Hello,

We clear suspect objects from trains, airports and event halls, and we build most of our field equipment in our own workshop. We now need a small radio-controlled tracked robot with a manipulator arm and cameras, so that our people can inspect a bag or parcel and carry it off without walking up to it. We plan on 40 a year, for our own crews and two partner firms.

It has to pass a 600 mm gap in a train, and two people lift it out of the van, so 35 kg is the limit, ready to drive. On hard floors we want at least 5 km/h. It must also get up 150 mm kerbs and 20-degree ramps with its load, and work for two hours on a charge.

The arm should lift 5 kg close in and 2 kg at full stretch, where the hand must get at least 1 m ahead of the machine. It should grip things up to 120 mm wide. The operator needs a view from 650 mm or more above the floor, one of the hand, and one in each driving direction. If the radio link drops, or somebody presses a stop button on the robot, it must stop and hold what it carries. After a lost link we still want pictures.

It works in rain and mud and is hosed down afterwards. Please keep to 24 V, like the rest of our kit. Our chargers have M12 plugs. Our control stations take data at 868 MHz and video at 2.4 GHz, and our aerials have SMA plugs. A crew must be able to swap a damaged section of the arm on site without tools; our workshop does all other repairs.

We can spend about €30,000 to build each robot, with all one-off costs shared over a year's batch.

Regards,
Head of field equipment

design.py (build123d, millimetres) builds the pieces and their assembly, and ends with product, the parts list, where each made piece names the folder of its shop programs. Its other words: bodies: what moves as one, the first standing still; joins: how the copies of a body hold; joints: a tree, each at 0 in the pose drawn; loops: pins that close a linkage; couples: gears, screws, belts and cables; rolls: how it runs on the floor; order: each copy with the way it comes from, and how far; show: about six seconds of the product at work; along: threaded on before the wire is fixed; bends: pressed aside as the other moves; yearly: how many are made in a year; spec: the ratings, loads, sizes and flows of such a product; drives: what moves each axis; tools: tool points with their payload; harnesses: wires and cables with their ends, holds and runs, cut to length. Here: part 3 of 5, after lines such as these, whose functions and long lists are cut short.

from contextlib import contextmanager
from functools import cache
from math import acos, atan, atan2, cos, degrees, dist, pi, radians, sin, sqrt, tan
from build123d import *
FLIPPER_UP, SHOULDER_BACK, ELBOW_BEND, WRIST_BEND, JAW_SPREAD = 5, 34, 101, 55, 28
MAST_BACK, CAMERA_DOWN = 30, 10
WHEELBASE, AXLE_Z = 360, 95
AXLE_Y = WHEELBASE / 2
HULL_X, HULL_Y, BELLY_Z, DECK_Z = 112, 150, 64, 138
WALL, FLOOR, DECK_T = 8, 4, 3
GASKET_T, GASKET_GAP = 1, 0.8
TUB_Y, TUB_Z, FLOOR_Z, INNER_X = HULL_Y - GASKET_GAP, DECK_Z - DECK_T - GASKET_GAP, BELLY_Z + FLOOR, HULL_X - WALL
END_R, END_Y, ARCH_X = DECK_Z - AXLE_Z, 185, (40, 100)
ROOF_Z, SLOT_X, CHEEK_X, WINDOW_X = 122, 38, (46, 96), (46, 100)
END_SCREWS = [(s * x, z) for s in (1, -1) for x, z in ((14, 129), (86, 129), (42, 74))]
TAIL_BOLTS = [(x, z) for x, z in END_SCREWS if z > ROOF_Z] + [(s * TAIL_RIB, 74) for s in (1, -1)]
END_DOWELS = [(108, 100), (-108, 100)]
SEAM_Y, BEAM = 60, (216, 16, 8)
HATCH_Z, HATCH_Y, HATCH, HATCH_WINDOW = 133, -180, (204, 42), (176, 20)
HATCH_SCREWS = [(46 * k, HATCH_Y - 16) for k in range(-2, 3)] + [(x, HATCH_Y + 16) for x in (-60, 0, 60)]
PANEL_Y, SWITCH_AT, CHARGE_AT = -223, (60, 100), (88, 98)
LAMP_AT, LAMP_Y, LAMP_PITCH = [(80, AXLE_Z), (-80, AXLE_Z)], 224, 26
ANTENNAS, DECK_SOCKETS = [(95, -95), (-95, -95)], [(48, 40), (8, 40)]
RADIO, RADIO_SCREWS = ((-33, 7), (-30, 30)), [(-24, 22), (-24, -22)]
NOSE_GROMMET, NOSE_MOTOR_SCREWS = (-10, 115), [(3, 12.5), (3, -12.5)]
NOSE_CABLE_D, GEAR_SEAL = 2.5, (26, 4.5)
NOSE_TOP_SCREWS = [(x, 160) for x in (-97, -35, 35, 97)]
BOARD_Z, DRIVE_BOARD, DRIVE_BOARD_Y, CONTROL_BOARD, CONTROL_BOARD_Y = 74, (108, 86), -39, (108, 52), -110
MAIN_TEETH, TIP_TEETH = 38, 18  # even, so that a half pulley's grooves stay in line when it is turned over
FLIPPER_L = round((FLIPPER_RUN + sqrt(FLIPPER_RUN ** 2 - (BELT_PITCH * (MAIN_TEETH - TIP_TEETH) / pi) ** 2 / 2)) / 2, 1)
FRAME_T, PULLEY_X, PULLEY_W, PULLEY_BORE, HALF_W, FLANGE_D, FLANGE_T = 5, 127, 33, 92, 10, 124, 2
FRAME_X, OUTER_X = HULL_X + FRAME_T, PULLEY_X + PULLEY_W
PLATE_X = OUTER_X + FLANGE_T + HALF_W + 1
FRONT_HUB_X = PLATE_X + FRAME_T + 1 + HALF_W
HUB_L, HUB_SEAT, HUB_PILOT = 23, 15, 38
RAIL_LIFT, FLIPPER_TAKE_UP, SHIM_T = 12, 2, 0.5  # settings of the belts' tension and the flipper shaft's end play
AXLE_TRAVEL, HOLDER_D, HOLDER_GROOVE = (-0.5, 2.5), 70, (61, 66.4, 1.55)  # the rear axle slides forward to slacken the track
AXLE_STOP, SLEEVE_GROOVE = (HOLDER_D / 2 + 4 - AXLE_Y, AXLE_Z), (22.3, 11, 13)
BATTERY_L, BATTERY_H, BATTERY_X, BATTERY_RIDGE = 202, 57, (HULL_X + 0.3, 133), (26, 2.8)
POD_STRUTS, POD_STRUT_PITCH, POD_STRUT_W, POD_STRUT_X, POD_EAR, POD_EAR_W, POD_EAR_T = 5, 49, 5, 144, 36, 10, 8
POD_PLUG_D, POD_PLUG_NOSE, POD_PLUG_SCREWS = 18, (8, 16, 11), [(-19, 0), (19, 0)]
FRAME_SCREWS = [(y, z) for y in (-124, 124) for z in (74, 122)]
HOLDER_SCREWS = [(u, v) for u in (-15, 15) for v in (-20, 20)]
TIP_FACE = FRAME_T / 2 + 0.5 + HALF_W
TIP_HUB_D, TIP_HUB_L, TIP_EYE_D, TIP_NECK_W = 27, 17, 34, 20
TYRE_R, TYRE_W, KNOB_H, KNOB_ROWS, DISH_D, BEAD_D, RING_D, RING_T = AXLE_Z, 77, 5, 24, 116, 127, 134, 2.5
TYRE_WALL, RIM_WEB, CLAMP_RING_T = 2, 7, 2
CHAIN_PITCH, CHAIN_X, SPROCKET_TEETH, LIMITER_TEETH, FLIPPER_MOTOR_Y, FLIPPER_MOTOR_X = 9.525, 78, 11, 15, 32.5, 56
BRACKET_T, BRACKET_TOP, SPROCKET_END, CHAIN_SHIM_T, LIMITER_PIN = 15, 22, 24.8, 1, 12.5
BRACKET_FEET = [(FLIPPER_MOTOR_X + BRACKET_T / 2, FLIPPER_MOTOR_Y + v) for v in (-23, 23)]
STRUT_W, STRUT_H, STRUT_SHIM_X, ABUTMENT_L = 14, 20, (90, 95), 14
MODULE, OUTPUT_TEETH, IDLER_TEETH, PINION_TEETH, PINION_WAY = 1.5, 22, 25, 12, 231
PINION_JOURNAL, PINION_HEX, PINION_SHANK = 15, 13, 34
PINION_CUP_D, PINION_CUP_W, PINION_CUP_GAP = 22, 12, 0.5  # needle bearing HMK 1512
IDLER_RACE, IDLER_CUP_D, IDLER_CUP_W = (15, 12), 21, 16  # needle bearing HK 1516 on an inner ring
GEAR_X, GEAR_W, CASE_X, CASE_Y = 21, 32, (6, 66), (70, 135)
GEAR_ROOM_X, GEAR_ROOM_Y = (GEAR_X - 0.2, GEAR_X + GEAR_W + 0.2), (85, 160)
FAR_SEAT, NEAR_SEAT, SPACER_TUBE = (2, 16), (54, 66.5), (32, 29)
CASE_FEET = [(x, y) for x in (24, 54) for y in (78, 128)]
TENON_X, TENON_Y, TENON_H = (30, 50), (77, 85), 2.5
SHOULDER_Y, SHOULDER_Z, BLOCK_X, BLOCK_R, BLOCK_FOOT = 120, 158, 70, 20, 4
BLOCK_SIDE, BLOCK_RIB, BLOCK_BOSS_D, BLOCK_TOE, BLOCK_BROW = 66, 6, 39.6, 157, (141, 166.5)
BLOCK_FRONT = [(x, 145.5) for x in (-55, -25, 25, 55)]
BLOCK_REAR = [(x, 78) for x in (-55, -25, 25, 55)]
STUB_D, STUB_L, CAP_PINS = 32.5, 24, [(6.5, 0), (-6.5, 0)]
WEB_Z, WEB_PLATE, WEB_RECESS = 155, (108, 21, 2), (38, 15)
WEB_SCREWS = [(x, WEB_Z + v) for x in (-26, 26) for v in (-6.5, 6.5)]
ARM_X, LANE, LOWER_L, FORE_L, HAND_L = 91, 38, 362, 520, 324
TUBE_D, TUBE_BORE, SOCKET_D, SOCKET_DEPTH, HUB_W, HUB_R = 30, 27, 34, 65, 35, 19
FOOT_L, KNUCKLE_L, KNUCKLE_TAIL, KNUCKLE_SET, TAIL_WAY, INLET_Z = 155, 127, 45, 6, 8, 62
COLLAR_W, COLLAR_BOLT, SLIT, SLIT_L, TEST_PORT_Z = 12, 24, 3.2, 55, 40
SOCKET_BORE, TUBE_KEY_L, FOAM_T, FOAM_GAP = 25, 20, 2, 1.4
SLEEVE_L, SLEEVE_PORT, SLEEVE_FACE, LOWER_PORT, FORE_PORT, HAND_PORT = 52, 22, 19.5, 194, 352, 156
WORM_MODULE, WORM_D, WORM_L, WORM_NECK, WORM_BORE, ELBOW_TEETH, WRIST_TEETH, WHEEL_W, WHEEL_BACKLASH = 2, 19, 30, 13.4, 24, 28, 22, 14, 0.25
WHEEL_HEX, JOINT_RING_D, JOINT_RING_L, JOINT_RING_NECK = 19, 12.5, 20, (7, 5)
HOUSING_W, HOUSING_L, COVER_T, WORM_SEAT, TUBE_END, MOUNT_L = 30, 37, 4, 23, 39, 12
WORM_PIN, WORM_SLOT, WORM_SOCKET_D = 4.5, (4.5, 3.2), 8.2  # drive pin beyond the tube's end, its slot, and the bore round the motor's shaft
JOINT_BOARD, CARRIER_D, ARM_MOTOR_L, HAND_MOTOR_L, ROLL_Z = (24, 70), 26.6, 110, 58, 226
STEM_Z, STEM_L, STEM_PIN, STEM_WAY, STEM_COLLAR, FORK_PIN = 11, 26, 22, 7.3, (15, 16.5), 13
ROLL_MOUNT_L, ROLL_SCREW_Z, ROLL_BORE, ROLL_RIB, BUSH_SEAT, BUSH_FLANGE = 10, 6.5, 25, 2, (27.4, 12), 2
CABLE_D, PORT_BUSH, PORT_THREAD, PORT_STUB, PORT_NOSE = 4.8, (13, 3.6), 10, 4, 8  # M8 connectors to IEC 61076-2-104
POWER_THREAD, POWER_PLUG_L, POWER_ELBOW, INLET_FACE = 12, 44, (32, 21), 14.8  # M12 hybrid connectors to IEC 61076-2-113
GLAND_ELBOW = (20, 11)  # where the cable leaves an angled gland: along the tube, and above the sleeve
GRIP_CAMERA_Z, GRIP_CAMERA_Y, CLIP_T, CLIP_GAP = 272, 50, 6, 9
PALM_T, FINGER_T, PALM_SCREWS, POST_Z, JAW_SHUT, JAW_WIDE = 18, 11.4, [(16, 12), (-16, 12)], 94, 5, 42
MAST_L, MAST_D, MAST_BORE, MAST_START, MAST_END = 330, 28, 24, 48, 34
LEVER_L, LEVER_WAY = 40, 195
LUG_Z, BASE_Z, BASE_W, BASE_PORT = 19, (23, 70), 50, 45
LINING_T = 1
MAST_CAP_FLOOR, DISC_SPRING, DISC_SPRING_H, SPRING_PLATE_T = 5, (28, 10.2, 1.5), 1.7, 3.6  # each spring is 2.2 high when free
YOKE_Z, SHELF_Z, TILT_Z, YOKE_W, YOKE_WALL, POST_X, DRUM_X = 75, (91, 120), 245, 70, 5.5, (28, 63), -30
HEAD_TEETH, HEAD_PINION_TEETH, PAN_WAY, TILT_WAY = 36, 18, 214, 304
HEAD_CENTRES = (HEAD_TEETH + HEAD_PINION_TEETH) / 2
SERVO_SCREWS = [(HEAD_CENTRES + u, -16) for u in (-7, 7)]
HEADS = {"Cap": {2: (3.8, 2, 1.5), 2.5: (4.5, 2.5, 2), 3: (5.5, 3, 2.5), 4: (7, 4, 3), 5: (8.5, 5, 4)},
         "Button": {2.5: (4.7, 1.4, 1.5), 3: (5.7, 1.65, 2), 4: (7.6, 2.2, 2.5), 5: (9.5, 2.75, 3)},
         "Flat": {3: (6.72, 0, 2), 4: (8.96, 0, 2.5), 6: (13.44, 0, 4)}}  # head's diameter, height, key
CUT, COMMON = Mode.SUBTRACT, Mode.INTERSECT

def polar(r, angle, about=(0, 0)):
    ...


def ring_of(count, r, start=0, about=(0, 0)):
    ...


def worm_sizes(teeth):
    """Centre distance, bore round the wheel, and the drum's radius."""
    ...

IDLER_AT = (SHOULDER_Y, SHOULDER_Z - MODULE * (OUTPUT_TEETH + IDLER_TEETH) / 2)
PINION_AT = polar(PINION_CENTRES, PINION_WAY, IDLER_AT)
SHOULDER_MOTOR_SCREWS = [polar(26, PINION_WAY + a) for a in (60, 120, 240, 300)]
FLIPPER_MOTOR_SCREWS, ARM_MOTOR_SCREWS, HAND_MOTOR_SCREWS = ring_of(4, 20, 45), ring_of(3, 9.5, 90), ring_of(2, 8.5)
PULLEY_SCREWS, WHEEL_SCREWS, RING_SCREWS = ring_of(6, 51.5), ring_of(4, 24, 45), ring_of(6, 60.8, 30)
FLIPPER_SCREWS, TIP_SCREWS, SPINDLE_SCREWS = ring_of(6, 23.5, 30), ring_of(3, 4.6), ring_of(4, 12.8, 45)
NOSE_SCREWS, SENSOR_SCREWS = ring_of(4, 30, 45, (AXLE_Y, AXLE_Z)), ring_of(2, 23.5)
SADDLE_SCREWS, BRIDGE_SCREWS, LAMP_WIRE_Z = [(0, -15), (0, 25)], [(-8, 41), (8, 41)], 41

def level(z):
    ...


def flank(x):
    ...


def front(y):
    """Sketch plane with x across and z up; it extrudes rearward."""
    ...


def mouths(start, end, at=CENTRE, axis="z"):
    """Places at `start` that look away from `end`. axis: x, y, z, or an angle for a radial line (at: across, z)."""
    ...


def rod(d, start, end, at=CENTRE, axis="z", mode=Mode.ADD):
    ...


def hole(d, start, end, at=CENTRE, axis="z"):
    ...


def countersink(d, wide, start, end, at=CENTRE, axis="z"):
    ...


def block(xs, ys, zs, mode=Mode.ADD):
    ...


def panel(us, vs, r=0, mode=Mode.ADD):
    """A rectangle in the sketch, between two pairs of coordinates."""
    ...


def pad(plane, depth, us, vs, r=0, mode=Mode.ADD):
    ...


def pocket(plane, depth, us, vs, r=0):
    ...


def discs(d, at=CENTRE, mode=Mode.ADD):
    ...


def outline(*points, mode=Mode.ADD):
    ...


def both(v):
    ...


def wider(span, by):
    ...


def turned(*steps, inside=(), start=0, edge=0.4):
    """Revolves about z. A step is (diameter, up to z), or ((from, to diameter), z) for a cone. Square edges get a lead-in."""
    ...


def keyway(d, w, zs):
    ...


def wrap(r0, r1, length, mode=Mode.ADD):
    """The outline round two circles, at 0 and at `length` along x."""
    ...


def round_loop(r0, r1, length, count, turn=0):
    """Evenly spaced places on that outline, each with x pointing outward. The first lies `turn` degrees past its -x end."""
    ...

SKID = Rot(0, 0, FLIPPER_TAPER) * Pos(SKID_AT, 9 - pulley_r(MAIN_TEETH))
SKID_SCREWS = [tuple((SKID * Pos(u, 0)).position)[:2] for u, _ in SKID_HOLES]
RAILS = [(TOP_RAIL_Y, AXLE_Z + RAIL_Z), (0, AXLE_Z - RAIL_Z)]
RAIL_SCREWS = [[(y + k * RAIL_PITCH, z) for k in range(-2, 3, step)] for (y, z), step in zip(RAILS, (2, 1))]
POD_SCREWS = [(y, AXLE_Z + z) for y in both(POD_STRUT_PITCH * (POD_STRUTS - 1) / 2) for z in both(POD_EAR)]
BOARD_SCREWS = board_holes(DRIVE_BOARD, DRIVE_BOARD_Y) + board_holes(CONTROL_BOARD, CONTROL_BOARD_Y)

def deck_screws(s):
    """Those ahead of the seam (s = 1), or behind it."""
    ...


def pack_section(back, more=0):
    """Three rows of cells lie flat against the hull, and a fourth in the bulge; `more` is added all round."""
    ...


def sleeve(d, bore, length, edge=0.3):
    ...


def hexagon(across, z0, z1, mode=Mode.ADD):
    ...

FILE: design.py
def make_pinion_cup():
    return sleeve(PINION_CUP_D, PINION_JOURNAL + 0.03, PINION_CUP_W, 0)


def make_idler_cup():
    return sleeve(IDLER_CUP_D, IDLER_RACE[0] + 0.03, IDLER_CUP_W, 0)


def make_idler_race():
    return sleeve(*IDLER_RACE, IDLER_CUP_W)


def make_seal(bore, d, w):
    with BuildPart() as seal:
        turned((d, w), inside=[(d - 3, w - 1.5), (bore, w)], edge=0)
    return seal.part


def make_bush(bore, d, length):
    return sleeve(d + 0.04, bore + 0.03, length, 0)


def make_circlip():
    return sleeve(19, 14.3, 1, 0)


def make_battery_plug():
    """Sealed into the hull's side; a pod is pushed on to it"""
    w, length, reach = POD_PLUG_NOSE
    with BuildPart() as plug:
        pad(level(0), -5, both(24), both(11), 8)
        rod(POD_PLUG_D, 0, 5)
        pad(level(0), reach, both(w / 2), both(length / 2), 3)
        hole(3, 0, -5, POD_PLUG_SCREWS)
    return plug.part


def make_small_grommet():
    return sleeve(5.1, 2, 9, 0.3)


def make_nose_grommet():
    return sleeve(5.1, NOSE_CABLE_D, 9, 0.3)


def make_sealing_cap():
    return sleeve(25.8, JOINT_RING_NECK[0] - 0.6, COVER_T - 0.5)


def make_sealing_washer():
    return sleeve(7, 4.1, 1, 0)


def make_long_grommet():
    return sleeve(5.1, 2, 12.5, 0.3)


def make_o_ring(bore, cord):
    with BuildPart() as ring:
        Torus((bore + cord) / 2, cord / 2)
    return ring.part


def make_e_clip():
    with BuildPart() as clip:
        turned((7, 0.6), inside=[(3.2, 0.6)], edge=0)
        block((0, 4), both(1.35), (0, 0.6), CUT)
    return clip.part


def make_shim_ring():
    return sleeve(25, 20.1, SHIM_T, 0)


def make_sprocket_washer():
    return sleeve(16, 4.3, 1.5, 0)


def make_friction_disc():
    return sleeve(28, 6.2, LINING_T, 0)


def make_mast_lining():
    return sleeve(2 * HUB_R - 2, 20.2, LINING_T, 0)


def make_chain_shim():
    with BuildPart() as shim:
        block((-CHAIN_SHIM_T, 0), (FLOOR_Z + 1 - AXLE_Z, BRACKET_TOP), (0, CASE_X[1] - FLIPPER_MOTOR_X))
    return shim.part


def make_strut_shim():
    with BuildPart() as shim:
        block((-CHAIN_SHIM_T, 0), both(STRUT_H / 2), [x - FLIPPER_MOTOR_X for x in STRUT_SHIM_X])
    return shim.part


def make_mesh_shim():
    with BuildPart() as shim:
        with BuildSketch():
            panel(CASE_X, CASE_Y)
            panel(GEAR_ROOM_X, GEAR_ROOM_Y, mode=CUT)
            panel(wider(TENON_X, 0.5), wider(TENON_Y, 0.5), mode=CUT)
            discs(4.5, BLOCK_REAR[2:], CUT)
        extrude(amount=SHIM_T)
    return shim.part

def make_disc_spring():
    """As fitted: its outer edge on z = 0, its inner edge raised"""
    d, bore, t = DISC_SPRING
    with BuildPart() as spring:
        with BuildSketch(Plane.XZ):
            outline((d / 2, 0), (d / 2, t), (bore / 2 + 0.5, DISC_SPRING_H), (bore / 2, DISC_SPRING_H), (bore / 2, DISC_SPRING_H - t), (d / 2 - 0.5, 0))
        revolve(axis=Axis.Z)
    return spring.part


def make_cable_band():
    """Round a tube and the cable on its +x side."""
    r = (CABLE_D + 1.2) / 2
    with BuildPart() as band:
        with BuildSketch():
            wrap(TUBE_D / 2 + 1.2, r + 1.2, TUBE_D / 2 + r)
            discs(TUBE_D, mode=CUT)
            discs(2 * r, [(TUBE_D / 2 + r, 0)], CUT)
            panel((0, TUBE_D / 2 + r), both(r / 2), mode=CUT)
        extrude(amount=2.5, both=True)
    return band.part


def make_clinch_nut():
    with BuildPart() as nut:
        turned((5.4, 0), (7.9, 2), inside=[(4, 2)], start=-0.9, edge=0)
    return nut.part


def make_spring_pin(d, length):
    return sleeve(d, 0.6 * d, length, 0)


def make_key(w, length):
    with BuildPart() as key:
        with BuildSketch(flank(0)):
            SlotOverall(length, w, rotation=90)
        extrude(amount=w)
    return key.part


def make_dowel(d, length):
    with BuildPart() as pin:
        turned((d, length), edge=0.1 * d)
    return pin.part


def gearmotor(steps, length, pilot, shaft, m, screws):
    """Case of a planetary gearmotor: its face at z = 0, its body below."""
    with BuildPart() as case:
        turned(*steps, (pilot - 0.04, 2), inside=[(0, -7.05), (shaft + 3.1, -3.95), (shaft + 0.1, 2)], start=-length)
        hole(m, 0, -2.4 * m, screws)
    return case.part


def output_shaft(d, length):
    turned((d + 3, -4), (d, length), start=-7, edge=0.3)


def make_shoulder_motor():
    with BuildPart() as case:
        turned((44, -92), (60, -72), (62, 0), (31.96, 2), inside=[(0, -23.05), (25.1, -19.95), (22.1, 2)], start=-106)
        hole(5, 0, -12, SHOULDER_MOTOR_SCREWS)
    return case.part


def make_shoulder_motor_shaft():
    with BuildPart() as shaft:
        turned((25, -20), (22, 2), start=-23, edge=0.3)
        hexagon(PINION_HEX, -20, 2, CUT)
    return shaft.part


def make_flipper_motor():
    return gearmotor([(36, -112), (42, -66), (52, 0)], 134, 28, 12, 4, FLIPPER_MOTOR_SCREWS)


def make_flipper_motor_shaft():
    with BuildPart() as shaft:
        output_shaft(12, SPROCKET_END)
        block((0, 7.5), both(2), (3, 23))  # key, DIN 6885
        hole(4, SPROCKET_END, SPROCKET_END - 10)
    return shaft.part


def make_arm_motor():
    return gearmotor([(22, -90), (25.6, -42), (26, 0)], ARM_MOTOR_L, 12, 8, 2.5, ARM_MOTOR_SCREWS)


def pinned_shaft(d, pin_d, pin):
    with BuildPart() as shaft:
        output_shaft(d, pin + 4)
        hole(pin_d, *both(d / 2), [(0, pin)], "x")
    return shaft.part


def make_arm_motor_shaft():
    return pinned_shaft(8, 3, MOUNT_L + WORM_PIN)


def make_roll_motor():
    return gearmotor([(21.6, -28), (22, 0)], HAND_MOTOR_L, 10, 6, 2, HAND_MOTOR_SCREWS)


def make_roll_motor_shaft():
    return pinned_shaft(6, 2.5, FORK_PIN)


def make_grip_motor():
    return gearmotor([(21.6, -22), (22, 0)], HAND_MOTOR_L - 4, 10, 6, 2, HAND_MOTOR_SCREWS)


def make_grip_motor_shaft():
    with BuildPart() as shaft:
        turned((9, -4), (6, POST_Z - 7.5), (4, POST_Z + 2), start=-7, edge=0.3)
    return shaft.part


def make_traction_motor():
    """Right-angle gearmotor: the hollow output lies along z, the motor along y."""
    axis = [(0, -26)]
    with BuildPart() as case:
        pad(level(-49), 46, both(23), both(24), 5)
        pad(level(-3), 3, both(19), both(24), 3)
        rod(42, 24, 70, axis, "y")
        rod(40, 70, 141, axis, "y")
        rod(36, 141, 168, axis, "y")
        hole(20.1, 0, -46)
        hole(26.1, -19.95, -26.05)
        hole(4, 0, -10, HOLDER_SCREWS)
    return case.part


def make_traction_motor_shaft():
    with BuildPart() as shaft:
        turned((20, -26), (26, -20), (20, 0), inside=[(12, 0)], start=-45)
        keyway(12, 4, (-45, 0))
    return shaft.part


def make_head_motor():
    """Worm gearmotor: face at z = 0, body above, shaft below."""
    at = [(u - HEAD_CENTRES, v) for u, v in SERVO_SCREWS]
    with BuildPart() as case:
        pad(level(0), 16, both(10.5), (-20, 9), 3)
        rod(15, -20, -40, [(0, 8)], "y")
        hole(5.1, 0, 4)
        hole(8.1, 3.95, 7.05)
        hole(2.8, 0, 16, at)
        hole(5, 16, 7, at)
    return case.part


def make_head_motor_shaft():
    with BuildPart() as shaft:
        turned((5, 4), (8, 7), start=-9.3, edge=0.3)
        hole(8, 3, 2, [(0, -4)], 180 / HEAD_PINION_TEETH)  # flat for the set screw
    return shaft.part


def make_nose_motor():
    with BuildPart() as case:
        pad(level(-2), 2, both(7.5), both(16), 3)
        rod(6, 0, -40, NOSE_MOTOR_SCREWS)
        turned((16, 0), start=-30)
        hole(5.1, 0, -4)
        hole(8.1, -3.95, -7.05)
        hole(3, -40, -30, NOSE_MOTOR_SCREWS)
    return case.part


def make_nose_motor_shaft():
    with BuildPart() as shaft:
        output_shaft(5, 9.3)
        hole(8, 3, 2, [(0, 4)], -180 / HEAD_PINION_TEETH)  # flat for the set screw
    return shaft.part


def chain_r(teeth):
    return CHAIN_PITCH / 2 / sin(pi / teeth)


def sprocket_disc(teeth, first):
    """ISO 606 06B, about z = 0, a roller's seat at the angle `first`."""
    with BuildSketch() as shape:
        Circle(chain_r(teeth) + 2.4)
        with PolarLocations(chain_r(teeth), teeth, first):
            Circle(3.3, mode=CUT)
            outline((-1, -3.1), (4, -5), (4, 5), (-1, 3.1), mode=CUT)
    extrude(shape.sketch, 2.6, both=True)


def make_sprocket():
    with BuildPart() as sprocket:
        sprocket_disc(SPROCKET_TEETH, 180)
        rod(22, 0, -19.6)
        hole(12, 3, -20)
        keyway(12, 4, (-20, 3))
    return sprocket.part


def make_torque_limiter():
    """The plates lie in a drum beside the sprocket: six faces of 46 x 30, pressed with 4 kN."""
    with BuildPart() as limiter:
        turned((50, -8), (32, LIMITER_PIN + 5), start=-29)
        sprocket_disc(LIMITER_TEETH, -FLIPPER_UP)
        hole(20, LIMITER_PIN + 5, -29)
        hole(6, 16, -16, [(0, LIMITER_PIN)], "x")
    return limiter.part


def make_chain():
    line = (chain_r(SPROCKET_TEETH), chain_r(LIMITER_TEETH), AXLE_Y - FLIPPER_MOTOR_Y)
    with BuildPart() as chain:
        with BuildSketch(level(2.9), level(-4.9)):
            wrap(line[0] + 4, line[1] + 4, line[2])
            wrap(line[0] - 4, line[1] - 4, line[2], CUT)
        extrude(amount=2)
        with Locations(*round_loop(*line, 44)):
            Cylinder(3.15, 6)
    return chain.part


def make_angle_sensor():
    with BuildPart() as sensor:
        turned((38, 8), inside=[(26.1, 1.95), (30.1, 6.05), (26.1, 8)])
        for s in (1, -1):
            pad(level(0), 6, (s * 17, s * 27), both(4), 2)
        hole(3, 6, 0, SENSOR_SCREWS)
    return sensor.part


def make_angle_sensor_rotor():
    with BuildPart() as rotor:
        turned((26, 2), (30, 6), (26, 8), inside=[(20.05, 8)], start=0.5, edge=0)
    return rotor.part


def make_slip_ring():
    with BuildPart() as stator:
        turned((ROLL_BORE - 0.1, 9), inside=[(18.1, 2.95), (20.1, 6.05), (18.1, 9)], edge=0)
    return stator.part


def make_slip_ring_rotor():
    with BuildPart() as rotor:
        turned((18, 3), (20, 6), (18, 10), inside=[(10.1, 10)], edge=0)
    return rotor.part


def make_joint_ring():
    """Capsule slip ring: the case, which turns with the joint's shaft"""
    neck = JOINT_RING_NECK[0]
    with BuildPart() as case:
        turned((JOINT_RING_D - 0.1, JOINT_RING_L), inside=[(neck + 0.1, 2.95), (neck + 2.1, 6.05), (0, JOINT_RING_L)], edge=0.3)
    return case.part


def make_joint_ring_rotor():
    neck, length = JOINT_RING_NECK
    with BuildPart() as rotor:
        turned((neck, 3), (neck + 2, 6), start=-length, edge=0.3)
    return rotor.part


def make_battery():
    """The ridge on its back holds the protection board and the socket"""
    (w, length, reach), (ridge_w, ridge_h) = POD_PLUG_NOSE, BATTERY_RIDGE
    with BuildPart() as pack:
        with BuildSketch(front(0)):
            pack_section(BATTERY_X[0])
        extrude(amount=BATTERY_L / 2, both=True)
        chamfer(pack.faces().sort_by(Axis.X)[0].edges(), 1)
        pad(flank(BATTERY_X[0]), -ridge_h, both(BATTERY_L / 2 - 10), wider((AXLE_Z, AXLE_Z), ridge_w / 2), 4)
        pocket(flank(INNER_X + reach), -10, both(length / 2), wider((AXLE_Z, AXLE_Z), w / 2), 3)
    return pack.part


def lens_face(z, lens_d, led_r, leds):
    countersink(lens_d - 4, lens_d, z, z - 2.5)
    hole(2.6, z, z - 1, ring_of(leds, led_r))


def make_drive_camera():
    with BuildPart() as camera:
        turned((40, 20), inside=[(0, 18), (34, 20)])
        lens_face(18, 16, 13, 12)
    return camera.part


def make_threaded_insert():
    with BuildPart() as insert:
        turned((4.6, 5.7), inside=[(3, 5.7)], edge=0)
    return insert.part


def make_tie_mount():
    with BuildPart() as mount:
        pad(level(0), 1, both(6), both(6), 1)
        block(both(2), both(4), (1, 3.5))
        block(both(2), both(1.7), (1, 2.5), CUT)
    return mount.part


def make_grip_camera():
    with BuildPart() as camera:
        turned(((40, 47), -20), (47, -16), (46, -15.2), (47, 17), (45.5, 18), (49, 38), inside=[(0, 35), (38, 38)], start=-24, edge=0.8)
        hole(8, -24, -17)  # M8 x 1
        for s in (1, -1):
            rod(7, s * 22, s * 25, [(0, -6)], "x")
            hole(2.5, s * 25, s * 23.6, [(0, -6)], "x")
        lens_face(35, 18, 14.5, 12)
        block(both(6), (17 - GRIP_CAMERA_Y, -20), both(CLIP_GAP / 2))
        hole(3, CLIP_GAP / 2, -CLIP_GAP / 2, [(0, 21 - GRIP_CAMERA_Y)])
    return camera.part


def make_zoom_camera():
    with BuildPart() as camera:
        pad(level(-30), 64, both(22), both(21), 3)
        turned((36, 52), (66, 54), (36, 56), inside=[(0, 53), (28, 56)], start=34)
        with BuildSketch(level(54)):
            with PolarLocations(25, 4, 45):
                RectangleRounded(8, 11, 1)
        extrude(amount=1.5)
        hole(3, -22, -15, SADDLE_SCREWS, "x")
    return camera.part


def make_window():
    with BuildPart() as glass:
        turned((73, 3), edge=0.3)
    return glass.part


def make_lamp_module():
    with BuildPart() as lamp:
        turned((27.9, 11), inside=[(0, 4), ((7, 24), 11)])
    return lamp.part


def make_nose_lamp():
    with BuildPart() as lamp:
        with BuildSketch():
            SlotOverall(36, 21)
        extrude(amount=2)
        turned((11.8, 0), (17, 4), inside=[(0, 2.5), ((8, 13), 4)], start=-4)
        hole(2.8, 2, 0, ring_of(2, LAMP_PITCH / 2))
    return lamp.part


def make_data_radio():
    with BuildPart() as radio:
        pad(level(-10), 10, *RADIO, 2)
        rod(6.35, 0, 10)  # SMA
        hole(3, 0, -7, RADIO_SCREWS)
    return radio.part


def make_video_radio():
    return make_data_radio()


def make_antenna():
    """Its foot, 8 high, bears on the deck. The whip stands on a close-wound spring in a rubber boot, and folds flat under arm or mast."""
    with BuildPart() as whip:
        turned((16, 3), ((16, 9), 8), (6, 34), (5, 90), inside=[(6.35, 7.2), (0, 90)])
    return whip.part


def make_stop_switch():
    with BuildPart() as switch:
        turned((12, 0), (18, 3), (11, 8), (21, 13), ((21, 14), 16), start=-7)
    return switch.part


def make_charge_socket():
    with BuildPart() as socket:
        turned((12, 0), (18, 3), (16, 14), inside=[(0, 11), (10, 14)], start=-6)
    return socket.part


def make_socket():
    with BuildPart() as socket:
        turned((PORT_THREAD, 0), (13, 2), (PORT_NOSE, 9), start=-PORT_STUB, edge=0.3)
    return socket.part


def make_straight_plug():
    with BuildPart() as plug:
        turned((12, 10), (10, 22), ((10, 7), 30), inside=[(PORT_NOSE, 7.5), (0, 30)])
    return plug.part


def make_angled_plug():
    with BuildPart() as plug:
        turned((12, 9), (10, 18), inside=[(PORT_NOSE, 7.5), (0, 18)])
        rod(8.5, 0, 20, [(0, 13)], "y")
    return plug.part


def make_power_socket():
    with BuildPart() as socket:
        turned((POWER_THREAD, 0), (16, 2), (POWER_THREAD, 11), start=-PORT_STUB, edge=0.3)
    return socket.part


def make_power_plug():
    with BuildPart() as plug:
        turned((15, 13), (13, 33), ((13, 8), POWER_PLUG_L), inside=[(POWER_THREAD, 9.5), (0, POWER_PLUG_L)])
    return plug.part


def make_angled_power_plug():
    reach, height = POWER_ELBOW
    with BuildPart() as plug:
        turned((15, 13), (13, height + 7), inside=[(POWER_THREAD, 9.5), (0, height + 7)])
        rod(11, 0, reach, [(0, height)], "y")
    return plug.part


def make_angled_gland():
    """It grips the jacket; the bare cores take the corner."""
    reach, height = GLAND_ELBOW
    with BuildPart() as gland:
        turned((PORT_THREAD, 0), (13, 2), (11, height + 5), start=-PORT_STUB, edge=0.3)
        rod(8, 0, reach, [(0, height)], "y")
        rod(10, reach - 7, reach - 1, [(0, height)], "y")
        hole(8, -PORT_STUB, height + 3.5)
        hole(CABLE_D, reach, 0, [(0, height)], "y")
    return gland.part


def make_gland():
    with BuildPart() as gland:
        turned((8, 0), (10, 9), ((10, 7.5), 12), start=-6, edge=0)
        hexagon(11, 0, 3)
        hole(CABLE_D, 12, -6)
    return gland.part


def make_camera_gland():
    return make_gland()


def make_quick_release():
    """Cam lever and bolt, drawn about the collar's centre."""
    with BuildPart() as lever:
        with BuildSketch():
            discs(11, [(14.5, -COLLAR_BOLT)])
            with BuildLine():
                ThreePointArc((16, -COLLAR_BOLT), (23, 2), (9, 27))
            trace(line_width=3)
        extrude(amount=4.5, both=True)
        rod(7.5, 8, 12, [(-COLLAR_BOLT, 0)], "x")
        rod(5, 8, -15.5, [(-COLLAR_BOLT, 0)], "x")
    return lever.part


def make_clamp_lever():
    with BuildPart() as lever:
        with BuildSketch(level(19)):
            wrap(8, 5.5, LEVER_L - 5.5)
        extrude(amount=8)
        fillet(lever.edges().filter_by(Plane.XY), 2)
        turned((6, 0), (11.5, 20), start=-32)
    return lever.part


# ---------------------------------------------------------------- where each copy goes, and in which order
# Screws in metal are set with medium thread locker, which also seals the threads that go through a wall.
# Faces that must sit metal on metal get flange sealant for a gasket: shoulder block and its ring, track frames on the tail, joint covers,
# worm housings and roll bush on their tubes, the grip motor's face, the head's housings; it also fills the gaps between the wires in a grommet.

PLACES, BODIES, JOINS, BENCH, JOINTS, COUPLES, LOOPS, DRIVES = {}, {"hull": []}, [], [[]], [], [], [], []
SOCKETS = {}
FLIP, SIDEWAYS = Rot(180, 0, 0), Plane.YZ.location
OUT, IN = (0, 0, 1), (0, 0, -1)


def up(z):
    return Pos(0, 0, z)


def spin(angle):
    return Rot(0, 0, angle)


def point(frame, *at):
    return [round(v, 4) for v in (frame * Pos(*at or (0, 0, 0))).position]


def heading(frame, way=OUT):
    return [round(v, 7) for v in (frame * Pos(*way)).position - frame.position]


def place(piece, at, body):
    PLACES.setdefault(piece, []).append(at)
    BODIES.setdefault(body, []).append(f"{piece}-{len(PLACES[piece])}")
    return BODIES[body][-1]


def join(how, first, *others):
    # keys, spring pins, bushes and lip seals are drawn at their nominal size; their interference lies in their own tolerance
    JOINS.extend([first, other, how] for other in others)


def fit(piece, at, body="hull", way=OUT, travel=60, **words):
    """Adds one copy as the next step. It comes from `way`, in its own coordinates."""
    copy = place(piece, at, body)
    BENCH[-1].append({"put": [copy], **(words or {"from": heading(at, way), "travel": travel})})
    return copy


def fit_unit(pieces, at, bodies, way=OUT, travel=60):
    """The fixed and the moving part of a bought unit."""
    copies = [place(piece, at, body) for piece, body in zip(pieces, bodies)]
    BENCH[-1].append({"put": copies, "from": heading(at, way), "travel": travel})
    return copies


def fit_motor(name, at, bodies, way=OUT, travel=60):
    return fit_unit((name, name + " shaft"), at, bodies, way, travel)


def fit_bearing(code, at, outer_body, inner_body, way=OUT, travel=60):
    return fit_unit((f"Bearing {code} outer", f"Bearing {code} inner"), at, (outer_body, inner_body), way, travel)


def press_outer(housing, *bearings):
    """The inner rings are a push fit between shoulders, unless they are joined too."""
    join("press", housing, *[outer for outer, _ in bearings])


def screws(kind, m, length, places, body="hull", frame=Location()):
    ways = {}
    for at in places:
        ways.setdefault(tuple(heading(frame * at)), []).append(place(f"{kind} screw M{m}x{length}", frame * at, body))
    BENCH[-1].extend({"put": copies, "from": list(way), "travel": length + 4} for way, copies in ways.items())


@contextmanager
def aside(name, way=None, travel=0, **words):
    """What is fitted inside this block is built on the bench, and then put in as one."""
    BENCH.append([])
    yield
    steps = BENCH.pop()
    BENCH[-1] += [{"group": name, "steps": steps}, {"put": ["@" + name], **({"from": list(way), "travel": travel} if way else {}), **words}]


def hinge(name, on, frame, way=OUT, moves=None, **words):
    JOINTS.append({"name": name, "type": "hinge", "on": on, "moves": moves or name, "at": point(frame), "axis": heading(frame, way), **words})


def couple(follows, drive, between, **words):
    COUPLES.append({"follows": follows, "drive": drive, "between": between, **words})


def drive(joint, by, rated, peak, speed, brake=True):
    DRIVES.append({"joint": joint, "by": by, "rated": rated, "peak": peak, "speed": speed, "brake": brake})


def meshed(angle, teeth, other_teeth, toward):
    """Angle of a gear that meshes with one at `angle`, and lies `toward` from it."""
    return toward + 180 + 180 / other_teeth - (angle - toward) * teeth / other_teeth


def axle(s, y, lift=0):
    """z runs outward along the axle on side s, y forward."""
    return Pos(0, y, AXLE_Z) * Rot(lift, 0, 0) * Rot(0, 90 * s, 0)


def driven_axle(s):
    """The rear axle, turned so that its pulley's grooves take the teeth of the belt from the front pulley."""
    return axle(s, -AXLE_Y, FLIPPER_UP - 180 / MAIN_TEETH)


ACROSS, SIDES = (1, 0, 0), {1: "right", -1: "left"}
NOSE_AXLE = Pos(0, AXLE_Y, AXLE_Z) * SIDEWAYS
FLIPPERS = NOSE_AXLE * spin(FLIPPER_UP)
FLIPPER_MOTOR = Pos(FLIPPER_MOTOR_X, FLIPPER_MOTOR_Y, AXLE_Z) * SIDEWAYS
SHOULDER_MOTOR = Pos(CASE_X[0], *PINION_AT) * SIDEWAYS
LOWER = Pos(ARM_X, SHOULDER_Y, SHOULDER_Z) * Rot(SHOULDER_BACK, 0, 0)
ELBOW = LOWER * Pos(0, worm_sizes(ELBOW_TEETH)[0], LOWER_L)
FORE = ELBOW * Rot(-ELBOW_BEND, 0, 0) * Pos(LANE, KNUCKLE_SET, 0)
WRIST = FORE * Pos(0, worm_sizes(WRIST_TEETH)[0], FORE_L)
HAND = WRIST * Rot(-WRIST_BEND, 0, 0) * spin(180) * Pos(LANE, KNUCKLE_SET, 0)
GRIPPER = HAND * up(HAND_L)
GRIP_CAMERA = HAND * Pos(0, GRIP_CAMERA_Y, GRIP_CAMERA_Z)
MAST_AXLE = Pos(0, SHOULDER_Y, SHOULDER_Z) * Rot(0, -90, 0)
MAST = Pos(-ARM_X, SHOULDER_Y, SHOULDER_Z) * Rot(MAST_BACK, 0, 0)
HEAD = MAST * up(MAST_L) * Rot(-MAST_BACK, 0, 0)
DRUM = HEAD * Pos(DRUM_X, 0, TILT_Z) * Rot(-CAMERA_DOWN, 0, 0) * Plane((0, 0, 0), (0, 0, 1), (0, 1, 0)).location
PORTS = {"arm": Pos(*DECK_SOCKETS[0], DECK_Z) * spin(180), "mast": Pos(*DECK_SOCKETS[1], DECK_Z),
         "foot": LOWER * mouths(INLET_FACE, 0, [(0, INLET_Z)], 180)[0], "head": HEAD * Pos(BASE_W / 2 + 3, 0, BASE_PORT) * SIDEWAYS,
         "lower link": LOWER * mouths(SLEEVE_FACE, 0, [(0, LOWER_PORT)], 90)[0], "forearm": FORE * mouths(SLEEVE_FACE, 0, [(0, FORE_PORT)], 0)[0],
         "hand": HAND * mouths(SLEEVE_FACE, 0, [(0, HAND_PORT)], 90)[0]}
TIE_MOUNTS = {f"{SIDES[s]} {name}": Plane((s * INNER_X, y, 116), OUT, (-s, 0, 0)).location
              for s in SIDES for name, y in (("rear", -45), ("front", 90 if s > 0 else 66))}
TIE_MOUNTS |= {"wall": Plane((-40, TUB_Y - WALL, 122), OUT, (0, -1, 0)).location, "sill": Pos(18, 6 - TUB_Y, 80)}
# each link's board lies in the mouth of its tube, where fingers reach its supply plug
BOARD_AT = {"lower link": LOWER * up(FOOT_L - SOCKET_DEPTH + 3.5), "forearm": FORE * up(KNUCKLE_L - SOCKET_DEPTH + 3.5),
            "hand": HAND * up(KNUCKLE_L - SOCKET_DEPTH + 3.5), "yoke": HEAD * Pos(POST_X[0] + 4 + CARRIER_D / 2, 0, 118) * spin(180)}


def fit_socket(piece, port, body="hull"):
    SOCKETS[port] = fit(piece, PORTS[port], body)


def build_nose():
    nose = fit("Nose", Location())
    join("press", nose, fit("Seal 25x32x4", NOSE_AXLE * up(-SLOT_X - 4), travel=20), fit("Seal 20x32x4", NOSE_AXLE * up(SLOT_X + 4) * FLIP, travel=20))
    gear_at = NOSE_AXLE * up(-CHEEK_X[0] - 4.1)
    with aside("camera gear", path=[[-19, 0, 0], [0, -70, 0]]):
        gear = fit("Camera gear", gear_at, "nose camera")
        seal = fit("Seal 20x26x4", gear_at * FLIP, "nose camera")
        join("press", gear, seal)
    _, rotor = fit_unit(("Angle sensor", "Angle sensor rotor"), NOSE_AXLE * up(-CHEEK_X[1]), ("hull", "flippers"), (-1, 0, 0), 70)
    screws("Flat", 3, 20, mouths(-HULL_X, 0, SENSOR_SCREWS), frame=NOSE_AXLE)
    at = NOSE_AXLE * Pos(-HEAD_CENTRES, 0, -CHEEK_X[0] - 10)
    with aside("nose camera drive", (0, -1, 0), 40):
        motor = fit_motor("Nose motor", at, ("hull", "nose pinion"))
        pinion = fit_pinion(at * up(9.5) * FLIP, "nose pinion")
    screws("Flat", 3, 20, mouths(CHEEK_X[0] + 10 - HULL_X, 0, NOSE_MOTOR_SCREWS), frame=at)
    with aside("camera drum", (0, 1, 0), 90, aside=dict.fromkeys((gear, seal), [-11, 0, 0])):
        drum = fit("Camera drum", NOSE_AXLE, "nose camera")
        join("press", drum, fit("Threaded insert", NOSE_AXLE * mouths(23, 0, [(0, 5.4 - SLOT_X)], 180)[0], "nose camera"))  # melted in
    screws("Set", 3, 16, mouths(26.7, 0, [(0, 5.4 - SLOT_X)], 180), "nose camera", NOSE_AXLE)
    limiter = fit("Torque limiter", FLIPPERS * up(CHAIN_X), "flippers", path=[[0, -70, 0]])
    shaft = fit("Flipper shaft", FLIPPERS, "flippers", travel=340)
    join("press", limiter, fit("Spring pin 6x32", FLIPPERS * mouths(-16, 0, [(0, CHAIN_X + LIMITER_PIN)], "x")[0] * up(-32), "flippers"))
    join("glue", shaft, rotor)
    for s in SIDES:
        press_outer(nose, fit_bearing("6904", axle(s, AXLE_Y) * up(HULL_X - 13), "hull", "flippers", travel=130))
        join("press", nose, fit("Seal 25x37x4", axle(s, AXLE_Y) * up(HULL_X - 4), travel=130))
    screws("Button", 3, 4, mouths(DECK_Z, 0, NOSE_TOP_SCREWS))
    hinge("flippers", "hull", NOSE_AXLE)
    hinge("nose camera", "hull", NOSE_AXLE, range=[-30, 60])
    hinge("nose pinion", "hull", at)
    couple("nose pinion", "nose camera", [pinion, gear], ratio=-HEAD_TEETH / HEAD_PINION_TEETH)
    drive("nose camera", motor, 0.6, 0.9, 45, brake=False)


def fit_pinion(at, body):
    at *= spin(180 / HEAD_PINION_TEETH)
    pinion = fit("Head pinion", at, body, IN)
    screws("Set", 3, 4, mouths(6, 0, [(0, 6.5)], 0), body, at)
    return pinion


def build_tail():
    tail = fit("Tail", Location())
    port = mouths(-END_Y - 31, 0, [(0, AXLE_Z)], "y")[0]
    bezel = fit("Camera bezel", port)
    join("glue", bezel, tail, fit("Drive camera", port * up(2)))  # cameras and lamps are bedded in sealant, which is cut to change them
    for piece, at in (("Stop switch", SWITCH_AT), ("Charge socket", CHARGE_AT)):
        fit(piece, mouths(PANEL_Y, 0, [at], "y")[0])
    for s, side in SIDES.items():
        motor = fit_motor("Traction motor", axle(s, -AXLE_Y) * up(INNER_X), ("hull", f"{side} drive"), (0, 1, 0), 80)
        PLACES["Traction motor shaft"][-1] = driven_axle(s) * up(INNER_X)
        hinge(f"{side} drive", "hull", Pos(s * OUTER_X, -AXLE_Y, AXLE_Z), ACROSS)
        drive(f"{side} drive", motor, 7.5, 20, 1170)


def fit_foot_seals(feet):
    for x, y in feet:
        fit("O-ring 8x1", Pos(x, y, FLOOR_Z + GASKET_GAP / 2), way=IN, travel=10)


def build_hull():
    tub = fit("Tub", Location())
    join("press", tub, fit("Nose grommet", mouths(TUB_Y - WALL - 0.5, 0, [NOSE_GROMMET], "y")[0]))
    for s in SIDES:
        fit("Battery plug", axle(s, 0) * up(INNER_X), way=IN, travel=30)
        screws("Flat", 3, 12, mouths(HULL_X, 0, POD_PLUG_SCREWS), frame=axle(s, 0))
    join("glue", tub, *[fit("Tie mount", at, travel=10) for at in TIE_MOUNTS.values()])
    for s, name, bolts in ((1, "nose", END_SCREWS), (-1, "tail", TAIL_BOLTS)):
        join("press", tub, *[fit("Dowel 4x12", at) for at in mouths(s * (TUB_Y - 6), 0, END_DOWELS, "y")])
        fit(f"{name.title()} gasket", front(s * (TUB_Y + HULL_Y) / 2 + GASKET_T / 2).location, way=(0, 0, -s))
        with aside(name, (0, s, 0), 160):
            build_nose() if s > 0 else build_tail()
        screws("Cap", 4, 16, mouths(s * (TUB_Y - WALL), s * TUB_Y, bolts, "y"))
    with aside("flipper drive", OUT, 80):
        bracket = fit("Motor bracket", FLIPPER_MOTOR)
        join("press", bracket, fit("Bush 22x28x12", FLIPPER_MOTOR * up(BRACKET_T - 12), way=IN))
        for shim in ("Chain shim", "Strut shim"):  # peeled alike, to leave 2 of sag; of the chain's 2.9 kN they take 1.3 and 1.6
            join("glue", bracket, fit(shim, FLIPPER_MOTOR * Pos(CASE_Y[0] - FLIPPER_MOTOR_Y, 0, 0), way=ACROSS))
        motor = fit_motor("Flipper motor", FLIPPER_MOTOR, ("hull", "sprocket"), IN)
        screws("Flat", 4, 20, mouths(BRACKET_T, 0, FLIPPER_MOTOR_SCREWS), frame=FLIPPER_MOTOR)
        at = FLIPPER_MOTOR * up(CHAIN_X - FLIPPER_MOTOR_X)
        sprocket = fit("Sprocket", at, "sprocket")
        fit("Sprocket washer", FLIPPER_MOTOR * up(SPROCKET_END), "sprocket")
        screws("Button", 4, 10, [up(SPROCKET_END + 1.5)], "sprocket", FLIPPER_MOTOR)
        fit_foot_seals(BRACKET_FEET)
    screws("Button", 4, 10, mouths(BELLY_Z + HEADS["Button"][4][1], FLOOR_Z, BRACKET_FEET))
    hinge("sprocket", "hull", at)
    couple("sprocket", "flippers", [sprocket, "Torque limiter-1"], belt=fit("Chain", at, in_place="opened"))
    drive("flippers", motor, 50, 66, 45)
    with aside("shoulder drive", OUT, 80):
        build_shoulder_drive()
        fit_foot_seals(CASE_FEET)
    screws("Flat", 4, 12, mouths(BELLY_Z, FLOOR_Z, CASE_FEET))
    fit("Drive board", Pos(0, DRIVE_BOARD_Y, BOARD_Z), travel=80)
    fit("Control board", Pos(0, CONTROL_BOARD_Y, BOARD_Z), travel=80)
    screws("Button", 3, 6, mouths(BOARD_Z + 1.6, 0, BOARD_SCREWS))
    join("glue", "Camera drum-1", fit("Drive camera", NOSE_AXLE * Pos(20, 0, 0) * SIDEWAYS, "nose camera"))
    for s in SIDES:
        build_flank(s)
    for face in mouths(LAMP_Y, 0, LAMP_AT, "y"):
        fit("Nose lamp", face)
        screws("Button", 2.5, 8, mouths(2, 0, ring_of(2, LAMP_PITCH / 2)), frame=face)


def build_deck():
    fit("Mesh shim", up(DECK_Z - DECK_T - SHIM_T))  # peeled to suit the deck's thickness, for 0.06 of backlash at the shoulder shaft
    fit("Deck beam", Pos(0, SEAM_Y, TUB_Z))
    fit("Deck gasket", up(TUB_Z - 0.1))
    with aside("fore deck", OUT, 60):
        deck = fit("Fore deck", up(DECK_Z - DECK_T))
        join("press", deck, *[fit("Clinch nut", at) for at in mouths(DECK_Z - DECK_T, DECK_Z, BLOCK_REAR[:2])])
    screws("Flat", 3, 8, mouths(DECK_Z, 0, deck_screws(1)))
    with aside("deck", OUT, 60):
        fit("Deck", up(DECK_Z - DECK_T))
        for piece, (x, y) in zip(("Data radio", "Video radio"), ANTENNAS):
            at = Pos(x, y, TUB_Z) * spin(0 if x > 0 else 180)
            fit("Radio gasket", at * up(-0.1), way=IN)
            fit(piece, at, way=IN)
            screws("Flat", 3, 8, mouths(DECK_Z - TUB_Z, 0, RADIO_SCREWS), frame=at)
        fit_socket("Power socket", "arm")
        fit_socket("Socket", "mast")
    screws("Flat", 3, 8, mouths(DECK_Z, 0, deck_screws(-1)))
    fit("Hatch gasket", Pos(0, HATCH_Y, HATCH_Z - 0.1))
    fit("Hatch", Pos(0, HATCH_Y, HATCH_Z + GASKET_GAP))
    screws("Button", 3, 8, mouths(HATCH_Z + GASKET_GAP + 2, 0, HATCH_SCREWS))


def build_shoulder_drive():
    idler_angle = meshed(90 + SHOULDER_BACK, OUTPUT_TEETH, IDLER_TEETH, 270)
    pinion_at = SHOULDER_MOTOR * spin(meshed(idler_angle, IDLER_TEETH, PINION_TEETH, PINION_WAY))
    idler_at = Pos(GEAR_X, *IDLER_AT) * SIDEWAYS * spin(idler_angle)
    case = fit("Gearcase", Location())
    cups = [Pos(x, *PINION_AT) * SIDEWAYS for x in (GEAR_X - PINION_CUP_GAP - PINION_CUP_W, GEAR_X + GEAR_W + PINION_CUP_GAP)]
    join("press", case, fit("Bearing HMK1512", cups[0], way=IN))
    pinion = fit("Shoulder pinion", pinion_at * up(GEAR_X - CASE_X[0]), "shoulder pinion", travel=80)
    join("press", case, fit("Bearing HMK1512", cups[1]))
    with aside("idler", (0, *polar(1, PINION_WAY - 180)), 50):
        idler = fit("Shoulder idler", idler_at, "idler")
        press_outer(idler, *[fit_bearing("HK1516", idler_at * up(z), "idler", "hull") for z in (0, IDLER_CUP_W)])
    join("press", case, fit("Idler axle", Pos(0, *IDLER_AT) * SIDEWAYS))
    motor = fit_motor("Shoulder motor", SHOULDER_MOTOR, ("hull", "shoulder pinion"), IN, 40)
    PLACES["Shoulder motor shaft"][-1] = pinion_at
    join("glue", motor[1], pinion)  # retaining compound takes up the hexagon's play
    screws("Cap", 5, 65, mouths(CASE_X[1] - CASE_X[0] - HEADS["Cap"][5][1], 0, SHOULDER_MOTOR_SCREWS), frame=SHOULDER_MOTOR)
    hinge("shoulder", "hull", LOWER, ACROSS, "lower link", range=[-90 - SHOULDER_BACK, 85 - SHOULDER_BACK])  # from the nose to the tail; the gears have no end
    hinge("idler", "hull", idler_at)
    hinge("shoulder pinion", "hull", pinion_at)
    couple("idler", "shoulder", [idler, "Shoulder shaft-1"], ratio=-OUTPUT_TEETH / IDLER_TEETH)
    couple("shoulder pinion", "idler", [pinion, idler], ratio=-IDLER_TEETH / PINION_TEETH)
    drive("shoulder", motor, 104, 110, 12)  # 60 N m through 22:12 at 95%; the current is limited at 63 N m of the gearhead


def fit_rail(s, k):
    fit("Track rail", mouths(s * FRAME_X, 0, RAILS, "x")[k] * spin(180 * (k + (s < 0))))
    screws("Button", 4, 20, mouths(s * HULL_X, s * FRAME_X, RAIL_SCREWS[k], "x"))

def build_flank(s):
    """Track frame, lower rail and rear axle of one side."""
    side, rear, body = SIDES[s], axle(s, -AXLE_Y), f"{SIDES[s]} drive"
    with aside(f"{side} frame", (s, 0, 0), 130):
        fit("Track frame", flank(min(s * HULL_X, s * FRAME_X)).location)
        fit_rail(s, 1)
    screws("Button", 4, 12, mouths(s * FRAME_X, 0, FRAME_SCREWS + NOSE_SCREWS, "x"))
    with aside(f"{side} axle", (s, 0, 0), 80):
        holder = fit("Axle holder", rear * up(FRAME_X))
        with aside(f"{side} axle with its bearing", (s, 0, 0), 110):
            shaft = fit("Rear axle", driven_axle(s) * up(OUTER_X), body)
            bearings = [fit_bearing("6002", rear * up(FRAME_X + 23), "hull", body, IN, 90)]
        bearings.append(fit_bearing("6002", rear * up(FRAME_X - 8), "hull", body, IN))
        press_outer(holder, *bearings)
        join("press", shaft, *[inner for _, inner in bearings])
        fit("Circlip", rear * up(OUTER_X - 52), body, in_place="opened")
        join("press", holder, fit("Seal 20x32x4", rear * up(FRAME_X + 35)))
        join("press", shaft, *[fit(key, driven_axle(s) * Pos(x, 0, OUTER_X + z), body, ACROSS) for key, x, z in (("Key 4x32", 3.5, -76), ("Key 5x18", 4.5, 11.5))])
        fit("O-ring 61x2", rear * up(FRAME_X + HOLDER_GROOVE[2] / 2), way=IN)
    for at in mouths(FRAME_X + 5, 0, HOLDER_SCREWS):
        fit("Sealing washer", rear * at)
    screws("Cap", 4, 25, mouths(FRAME_X + 6, 0, HOLDER_SCREWS), frame=rear)


def build_pod(s):
    """It is charged in place. To change it: rear wheel off, four screws out, straight outward off its plug; then its rear end swings out."""
    with aside(f"{SIDES[s]} battery", (s, 0, 0), 110):
        at = spin(90 - 90 * s)
        join("glue", fit("Battery case", at), fit("Battery", at, way=(-1, 0, 0), travel=40))  # bedded in sealant
    screws("Button", 4, 12, mouths(s * (FRAME_X + POD_EAR_T), 0, POD_SCREWS, "x"))


def build_block():
    axis = Pos(0, SHOULDER_Y, SHOULDER_Z) * SIDEWAYS * spin(90 + SHOULDER_BACK)
    with aside("shoulder block", OUT, 60):
        body = fit("Shoulder block", Location())
        # at 110 N m the teeth put 3.2 kN on the pair of ball bearings (C0 4.9), and 3.9 kN on the needle bearing (C0 18), which floats and needs no setting
        far = [fit_bearing("6804", axis * up(FAR_SEAT[0] + z), "hull", "lower link", IN, 100) for z in (7, 0)]
        shaft = fit("Shoulder shaft", axis, "lower link", travel=80)
        near = fit_bearing("HK3012", axis * up(NEAR_SEAT[0]), "hull", "lower link")
        press_outer(body, *far, near)
        join("press", shaft, *[inner for _, inner in (*far, near)])
        fit_end_screw("End washer", axis * up(FAR_SEAT[0]) * FLIP, "lower link", 100)
        join("press", body, fit("Seal 25x37x4", axis * up(BLOCK_X - 4)))
        fit("Shoulder ring", axis * up(NEAR_SEAT[1]), "lower link")
        join("press", shaft, fit("Key 6x28", axis * Pos(6.5, 0, ARM_X), "lower link", ACROSS))
        join("glue", body, fit("Bearing spacer", axis * up(FAR_SEAT[0]) * FLIP, travel=90))  # a dab of sealant keeps it still
        stub = fit("Mast stub", MAST_AXLE * up(BLOCK_X))
        join("press", stub, *[fit("Dowel 3x10", MAST_AXLE * Pos(*at, ARM_X + HUB_W / 2 - 6)) for at in CAP_PINS])
        join("glue", stub, fit("Mast lining", MAST_AXLE * up(ARM_X - HUB_W / 2 - LINING_T)))
        screws("Button", 5, 16, mouths(SHOULDER_Y - BLOCK_R, SHOULDER_Y, [(12 - BLOCK_X, SHOULDER_Z)], "y"))
        screws("Button", 3, 3, mouths(SHOULDER_Z + BLOCK_R, 0, [(0, SHOULDER_Y)]))
    for length, at in ((14, BLOCK_FRONT + BLOCK_REAR[2:]), (10, BLOCK_REAR[:2])):
        screws("Button", 4, length, mouths(DECK_Z + BLOCK_FOOT, 0, at))
    face = BLOCK_BROW[0] + WEB_PLATE[2]
    fit("Web plate", up(WEB_Z) * front(face).location, way=IN)
    screws("Button", 3, 4, mouths(face, 0, WEB_SCREWS, "y"))


def fit_end_screw(piece, at, body, travel=60):
    fit(piece, at, body, travel=travel)
    length, top = {"End washer": (16, 5), "Foot cap": (20, 9)}[piece]
    screws("Flat", 6, length, [up(top)], body, at)


def fit_main_pulley(hub, frame, body, screw_l):
    fit(hub, frame * up(OUTER_X), body)
    pulley = fit("Main pulley", frame * up(PULLEY_X), body, IN)
    fit("Pulley flange", frame * up(PULLEY_X - FLANGE_T), body, IN)
    half = hub == "Pulley hub" and fit("Flipper pulley", frame * up(OUTER_X + FLANGE_T), body)
    screws("Button", 4, screw_l, mouths(PULLEY_X - FLANGE_T, OUTER_X, PULLEY_SCREWS), body, frame)
    return pulley, half


def build_track(s):
    side, out, shaft = SIDES[s], (s, 0, 0), "Flipper shaft-1"
    rear, ahead = driven_axle(s), axle(s, AXLE_Y, FLIPPER_UP) * spin(90)
    driven, idler, tip, wheel = (f"{side} {name}" for name in ("drive", "pulley", "tip", "front wheel"))
    fit_rail(s, 0)
    with aside(f"{side} seal sleeve", out, 120):
        at = ahead * up(HULL_X - 4)
        fit("Seal sleeve", at, "flippers")
        fit("O-ring 20x1.5", at * up(sum(SLEEVE_GROOVE[1:]) / 2), "flippers", in_place="opened")  # folded into its groove
    # The endless belt is laid round its pulleys on the bench. They slide on together while the rear axle stands forward, which leaves 5 of slack.
    # The axle is then drawn back and clamped through the hub, and a stop screw goes in ahead of its holder; the top rail takes up later stretch
    with aside(f"{side} track", out, 110):
        with aside(f"{side} rear pulley", out, 80):
            rear_pulley, _ = fit_main_pulley("Rear hub", rear, driven, 40)
        with aside(f"{side} front pulley", out, 110):
            front_pulley, inner_half = fit_main_pulley("Pulley hub", ahead, idler, 45)
            first = fit_bearing("6804", ahead * up(PULLEY_X), idler, "flippers", IN)
            fit("Long spacer", ahead * up(PULLEY_X + 7), "flippers")
            press_outer(BODIES[idler][0], first, fit_bearing("6804", ahead * up(OUTER_X - 7), idler, "flippers"))
        main_belt = fit("Main belt", Pos(s * (PULLEY_X + PULLEY_W / 2), -AXLE_Y, AXLE_Z) * SIDEWAYS, in_place="wound")
    fit_end_screw("End washer", rear * up(OUTER_X + HUB_L), driven)
    stop = mouths(s * FRAME_X, 0, [AXLE_STOP], "x")[0]
    fit("Sealing washer", stop)
    screws("Cap", 4, 5, [stop * up(1)])
    join("press", shaft, fit("Key 6x22", ahead * Pos(6.5, 0, (OUTER_X + FRONT_HUB_X) / 2), "flippers", ACROSS, 20))
    middle = FLIPPERS * up(s * (PLATE_X + FRAME_T / 2))
    tip_at = middle * Pos(FLIPPER_L, 0, 0)
    with aside(f"{side} flipper", out, 70):
        frame = fit("Flipper frame", middle * up(-FRAME_T / 2), "flippers")
        fit("Flipper hub", ahead * up(OUTER_X), "flippers", IN)
        screws("Button", 4, 12, mouths(PLATE_X + FRAME_T, 0, FLIPPER_SCREWS), "flippers", ahead)
        for face in (SKID, SKID * FLIP):
            fit("Flipper skid", middle * face * up(FRAME_T / 2), "flippers")
        screws("Button", 4, 22, mouths(s * (FRAME_T / 2 + 6), 0, SKID_SCREWS), "flippers", middle)
        for at in mouths(-s * (FRAME_T / 2 + 6), 0, SKID_SCREWS):
            fit("Lock nut", middle * at, "flippers")
        tip_hub, faces = fit("Tip hub", tip_at, "flippers"), [tip_at, tip_at * Rot(0, 180, 0)][::s]
        join("press", frame, tip_hub)
        press_outer(tip_hub, *[fit_bearing("6802", at * up(TIP_HUB_L / 2 - 5), "flippers", tip) for at in faces])
        outer_tip, inner_tip = [fit("Tip pulley", at, tip) for at in faces]
        for at, half in zip(faces, (outer_tip, inner_tip)):
            join("glue", half, fit("Tip flange", at * up(TIP_FACE), tip))  # spoke on spoke, against the belt's side thrust
            screws("Flat", 3, 25, mouths(TIP_FACE + FLANGE_T, 0, TIP_SCREWS), tip, at)
    flipper_belt = fit("Flipper belt", middle, "flippers", in_place="wound")  # it slides on with its frame, before that is drawn out
    with aside(f"{side} front hub", out, 60):
        hub = fit("Front hub", ahead * up(FRONT_HUB_X), wheel)
        first = fit_bearing("6804", ahead * up(FRONT_HUB_X), wheel, "flippers", IN)
        fit("Short spacer", ahead * up(FRONT_HUB_X + 7), "flippers")
        press_outer(hub, first, fit_bearing("6804", ahead * up(FRONT_HUB_X + HUB_L - 7), wheel, "flippers"))
        outer_half = fit("Flipper pulley", ahead * up(FRONT_HUB_X - HALF_W), wheel, IN)
        screws("Button", 4, 14, mouths(FRONT_HUB_X + 6, 0, PULLEY_SCREWS), wheel, ahead)
    fit("Shim ring", ahead * up(FRONT_HUB_X + HUB_L), "flippers")  # chosen to leave 0.1 of end play
    fit_end_screw("End washer", ahead * up(FRONT_HUB_X + HUB_L + SHIM_T), "flippers")
    for name, at in ((idler, FLIPPERS * up(s * OUTER_X)), (tip, tip_at), (wheel, FLIPPERS * up(s * FRONT_HUB_X))):
        hinge(name, "flippers", at)
    couple(idler, driven, [front_pulley, rear_pulley], belt=main_belt)
    couple(tip, idler, [inner_tip, inner_half], belt=flipper_belt)
    couple(wheel, tip, [outer_half, outer_tip], belt=flipper_belt)


def build_wheel(hub, body):
    at = hub * up(4)
    with aside(f"wheel of {body}", heading(at), 90):
        rim = fit("Rim", at, body)
        fit("Tyre foam", at * up(TYRE_W / 2), body, travel=90)
        tyre = fit("Tyre", at * up(TYRE_W / 2), body, in_place="opened")
        join("glue", rim, tyre)
        fit("Bead ring", at * up(TYRE_W - RING_T), body)
        screws("Button", 2.5, 8, mouths(TYRE_W, 0, RING_SCREWS), body, at)
    fit("Clamp ring", hub * up(HUB_SEAT + RIM_WEB), body, travel=80)
    screws("Cap", 5, 16, mouths(HUB_SEAT + RIM_WEB + CLAMP_RING_T, 0, WHEEL_SCREWS), body, hub)
    return [body, tyre]


def fit_joint_board(body, way=IN, travel=40, in_tube=True):
    """Returns what holds the board: the carrier's O-ring, or the carrier itself."""
    at = BOARD_AT[body]
    with aside(f"board of {body}", heading(at, way), travel):
        hold = carrier = fit("Board carrier", at, body)
        join("glue", carrier, fit("Joint board", at * up(2 + JOINT_BOARD[1] / 2) * front(0.8).location, body, (0, 1, 0), 80))  # a dab of silicone
        if in_tube:
            hold = fit("O-ring 23.5x2", at * up(-0.25), body, in_place="opened")  # stretched on
            join("press", carrier, hold)
    return hold


def fit_sleeve(frame, tube, body, port, angle, travel):
    """A gland's wires are fed in through the port, a socket's are drawn out of it and soldered; the bush is then pushed home in sealant."""
    sleeve = fit("Plug sleeve", frame * up(port - SLEEVE_PORT) * spin(angle), body, IN, travel)
    with aside(f"outlet of {body}", heading(PORTS[body]), 20):
        join("glue", sleeve, tube, fit("Socket bush", PORTS[body] * up(-PORT_BUSH[1]), body))
        fit_socket("Socket" if frame is HAND else "Angled gland", body, body)
    key_z = (FOOT_L if frame is LOWER else KNUCKLE_L) - SLIT_L + TUBE_KEY_L / 2
    join("press", tube, fit(f"Key 3x{TUBE_KEY_L}", frame * spin(270) * Pos(TUBE_BORE / 2, 0, key_z), body, ACROSS, 10))


def fit_collar(socket, frame, length, body, turn=Location()):
    at = frame * up(length - COLLAR_W / 2) * turn
    join("glue", socket, fit("Socket gasket", frame * up(length - SOCKET_DEPTH - FOAM_GAP), body, travel=80))
    join("clamp", fit("Collar", at, body, heading(turn)), socket)
    fit("Quick release", at, body, ACROSS)
    fit("Collar nut", at * mouths(-8, 0, [(-COLLAR_BOLT, 0)], "x")[0], body, travel=15)
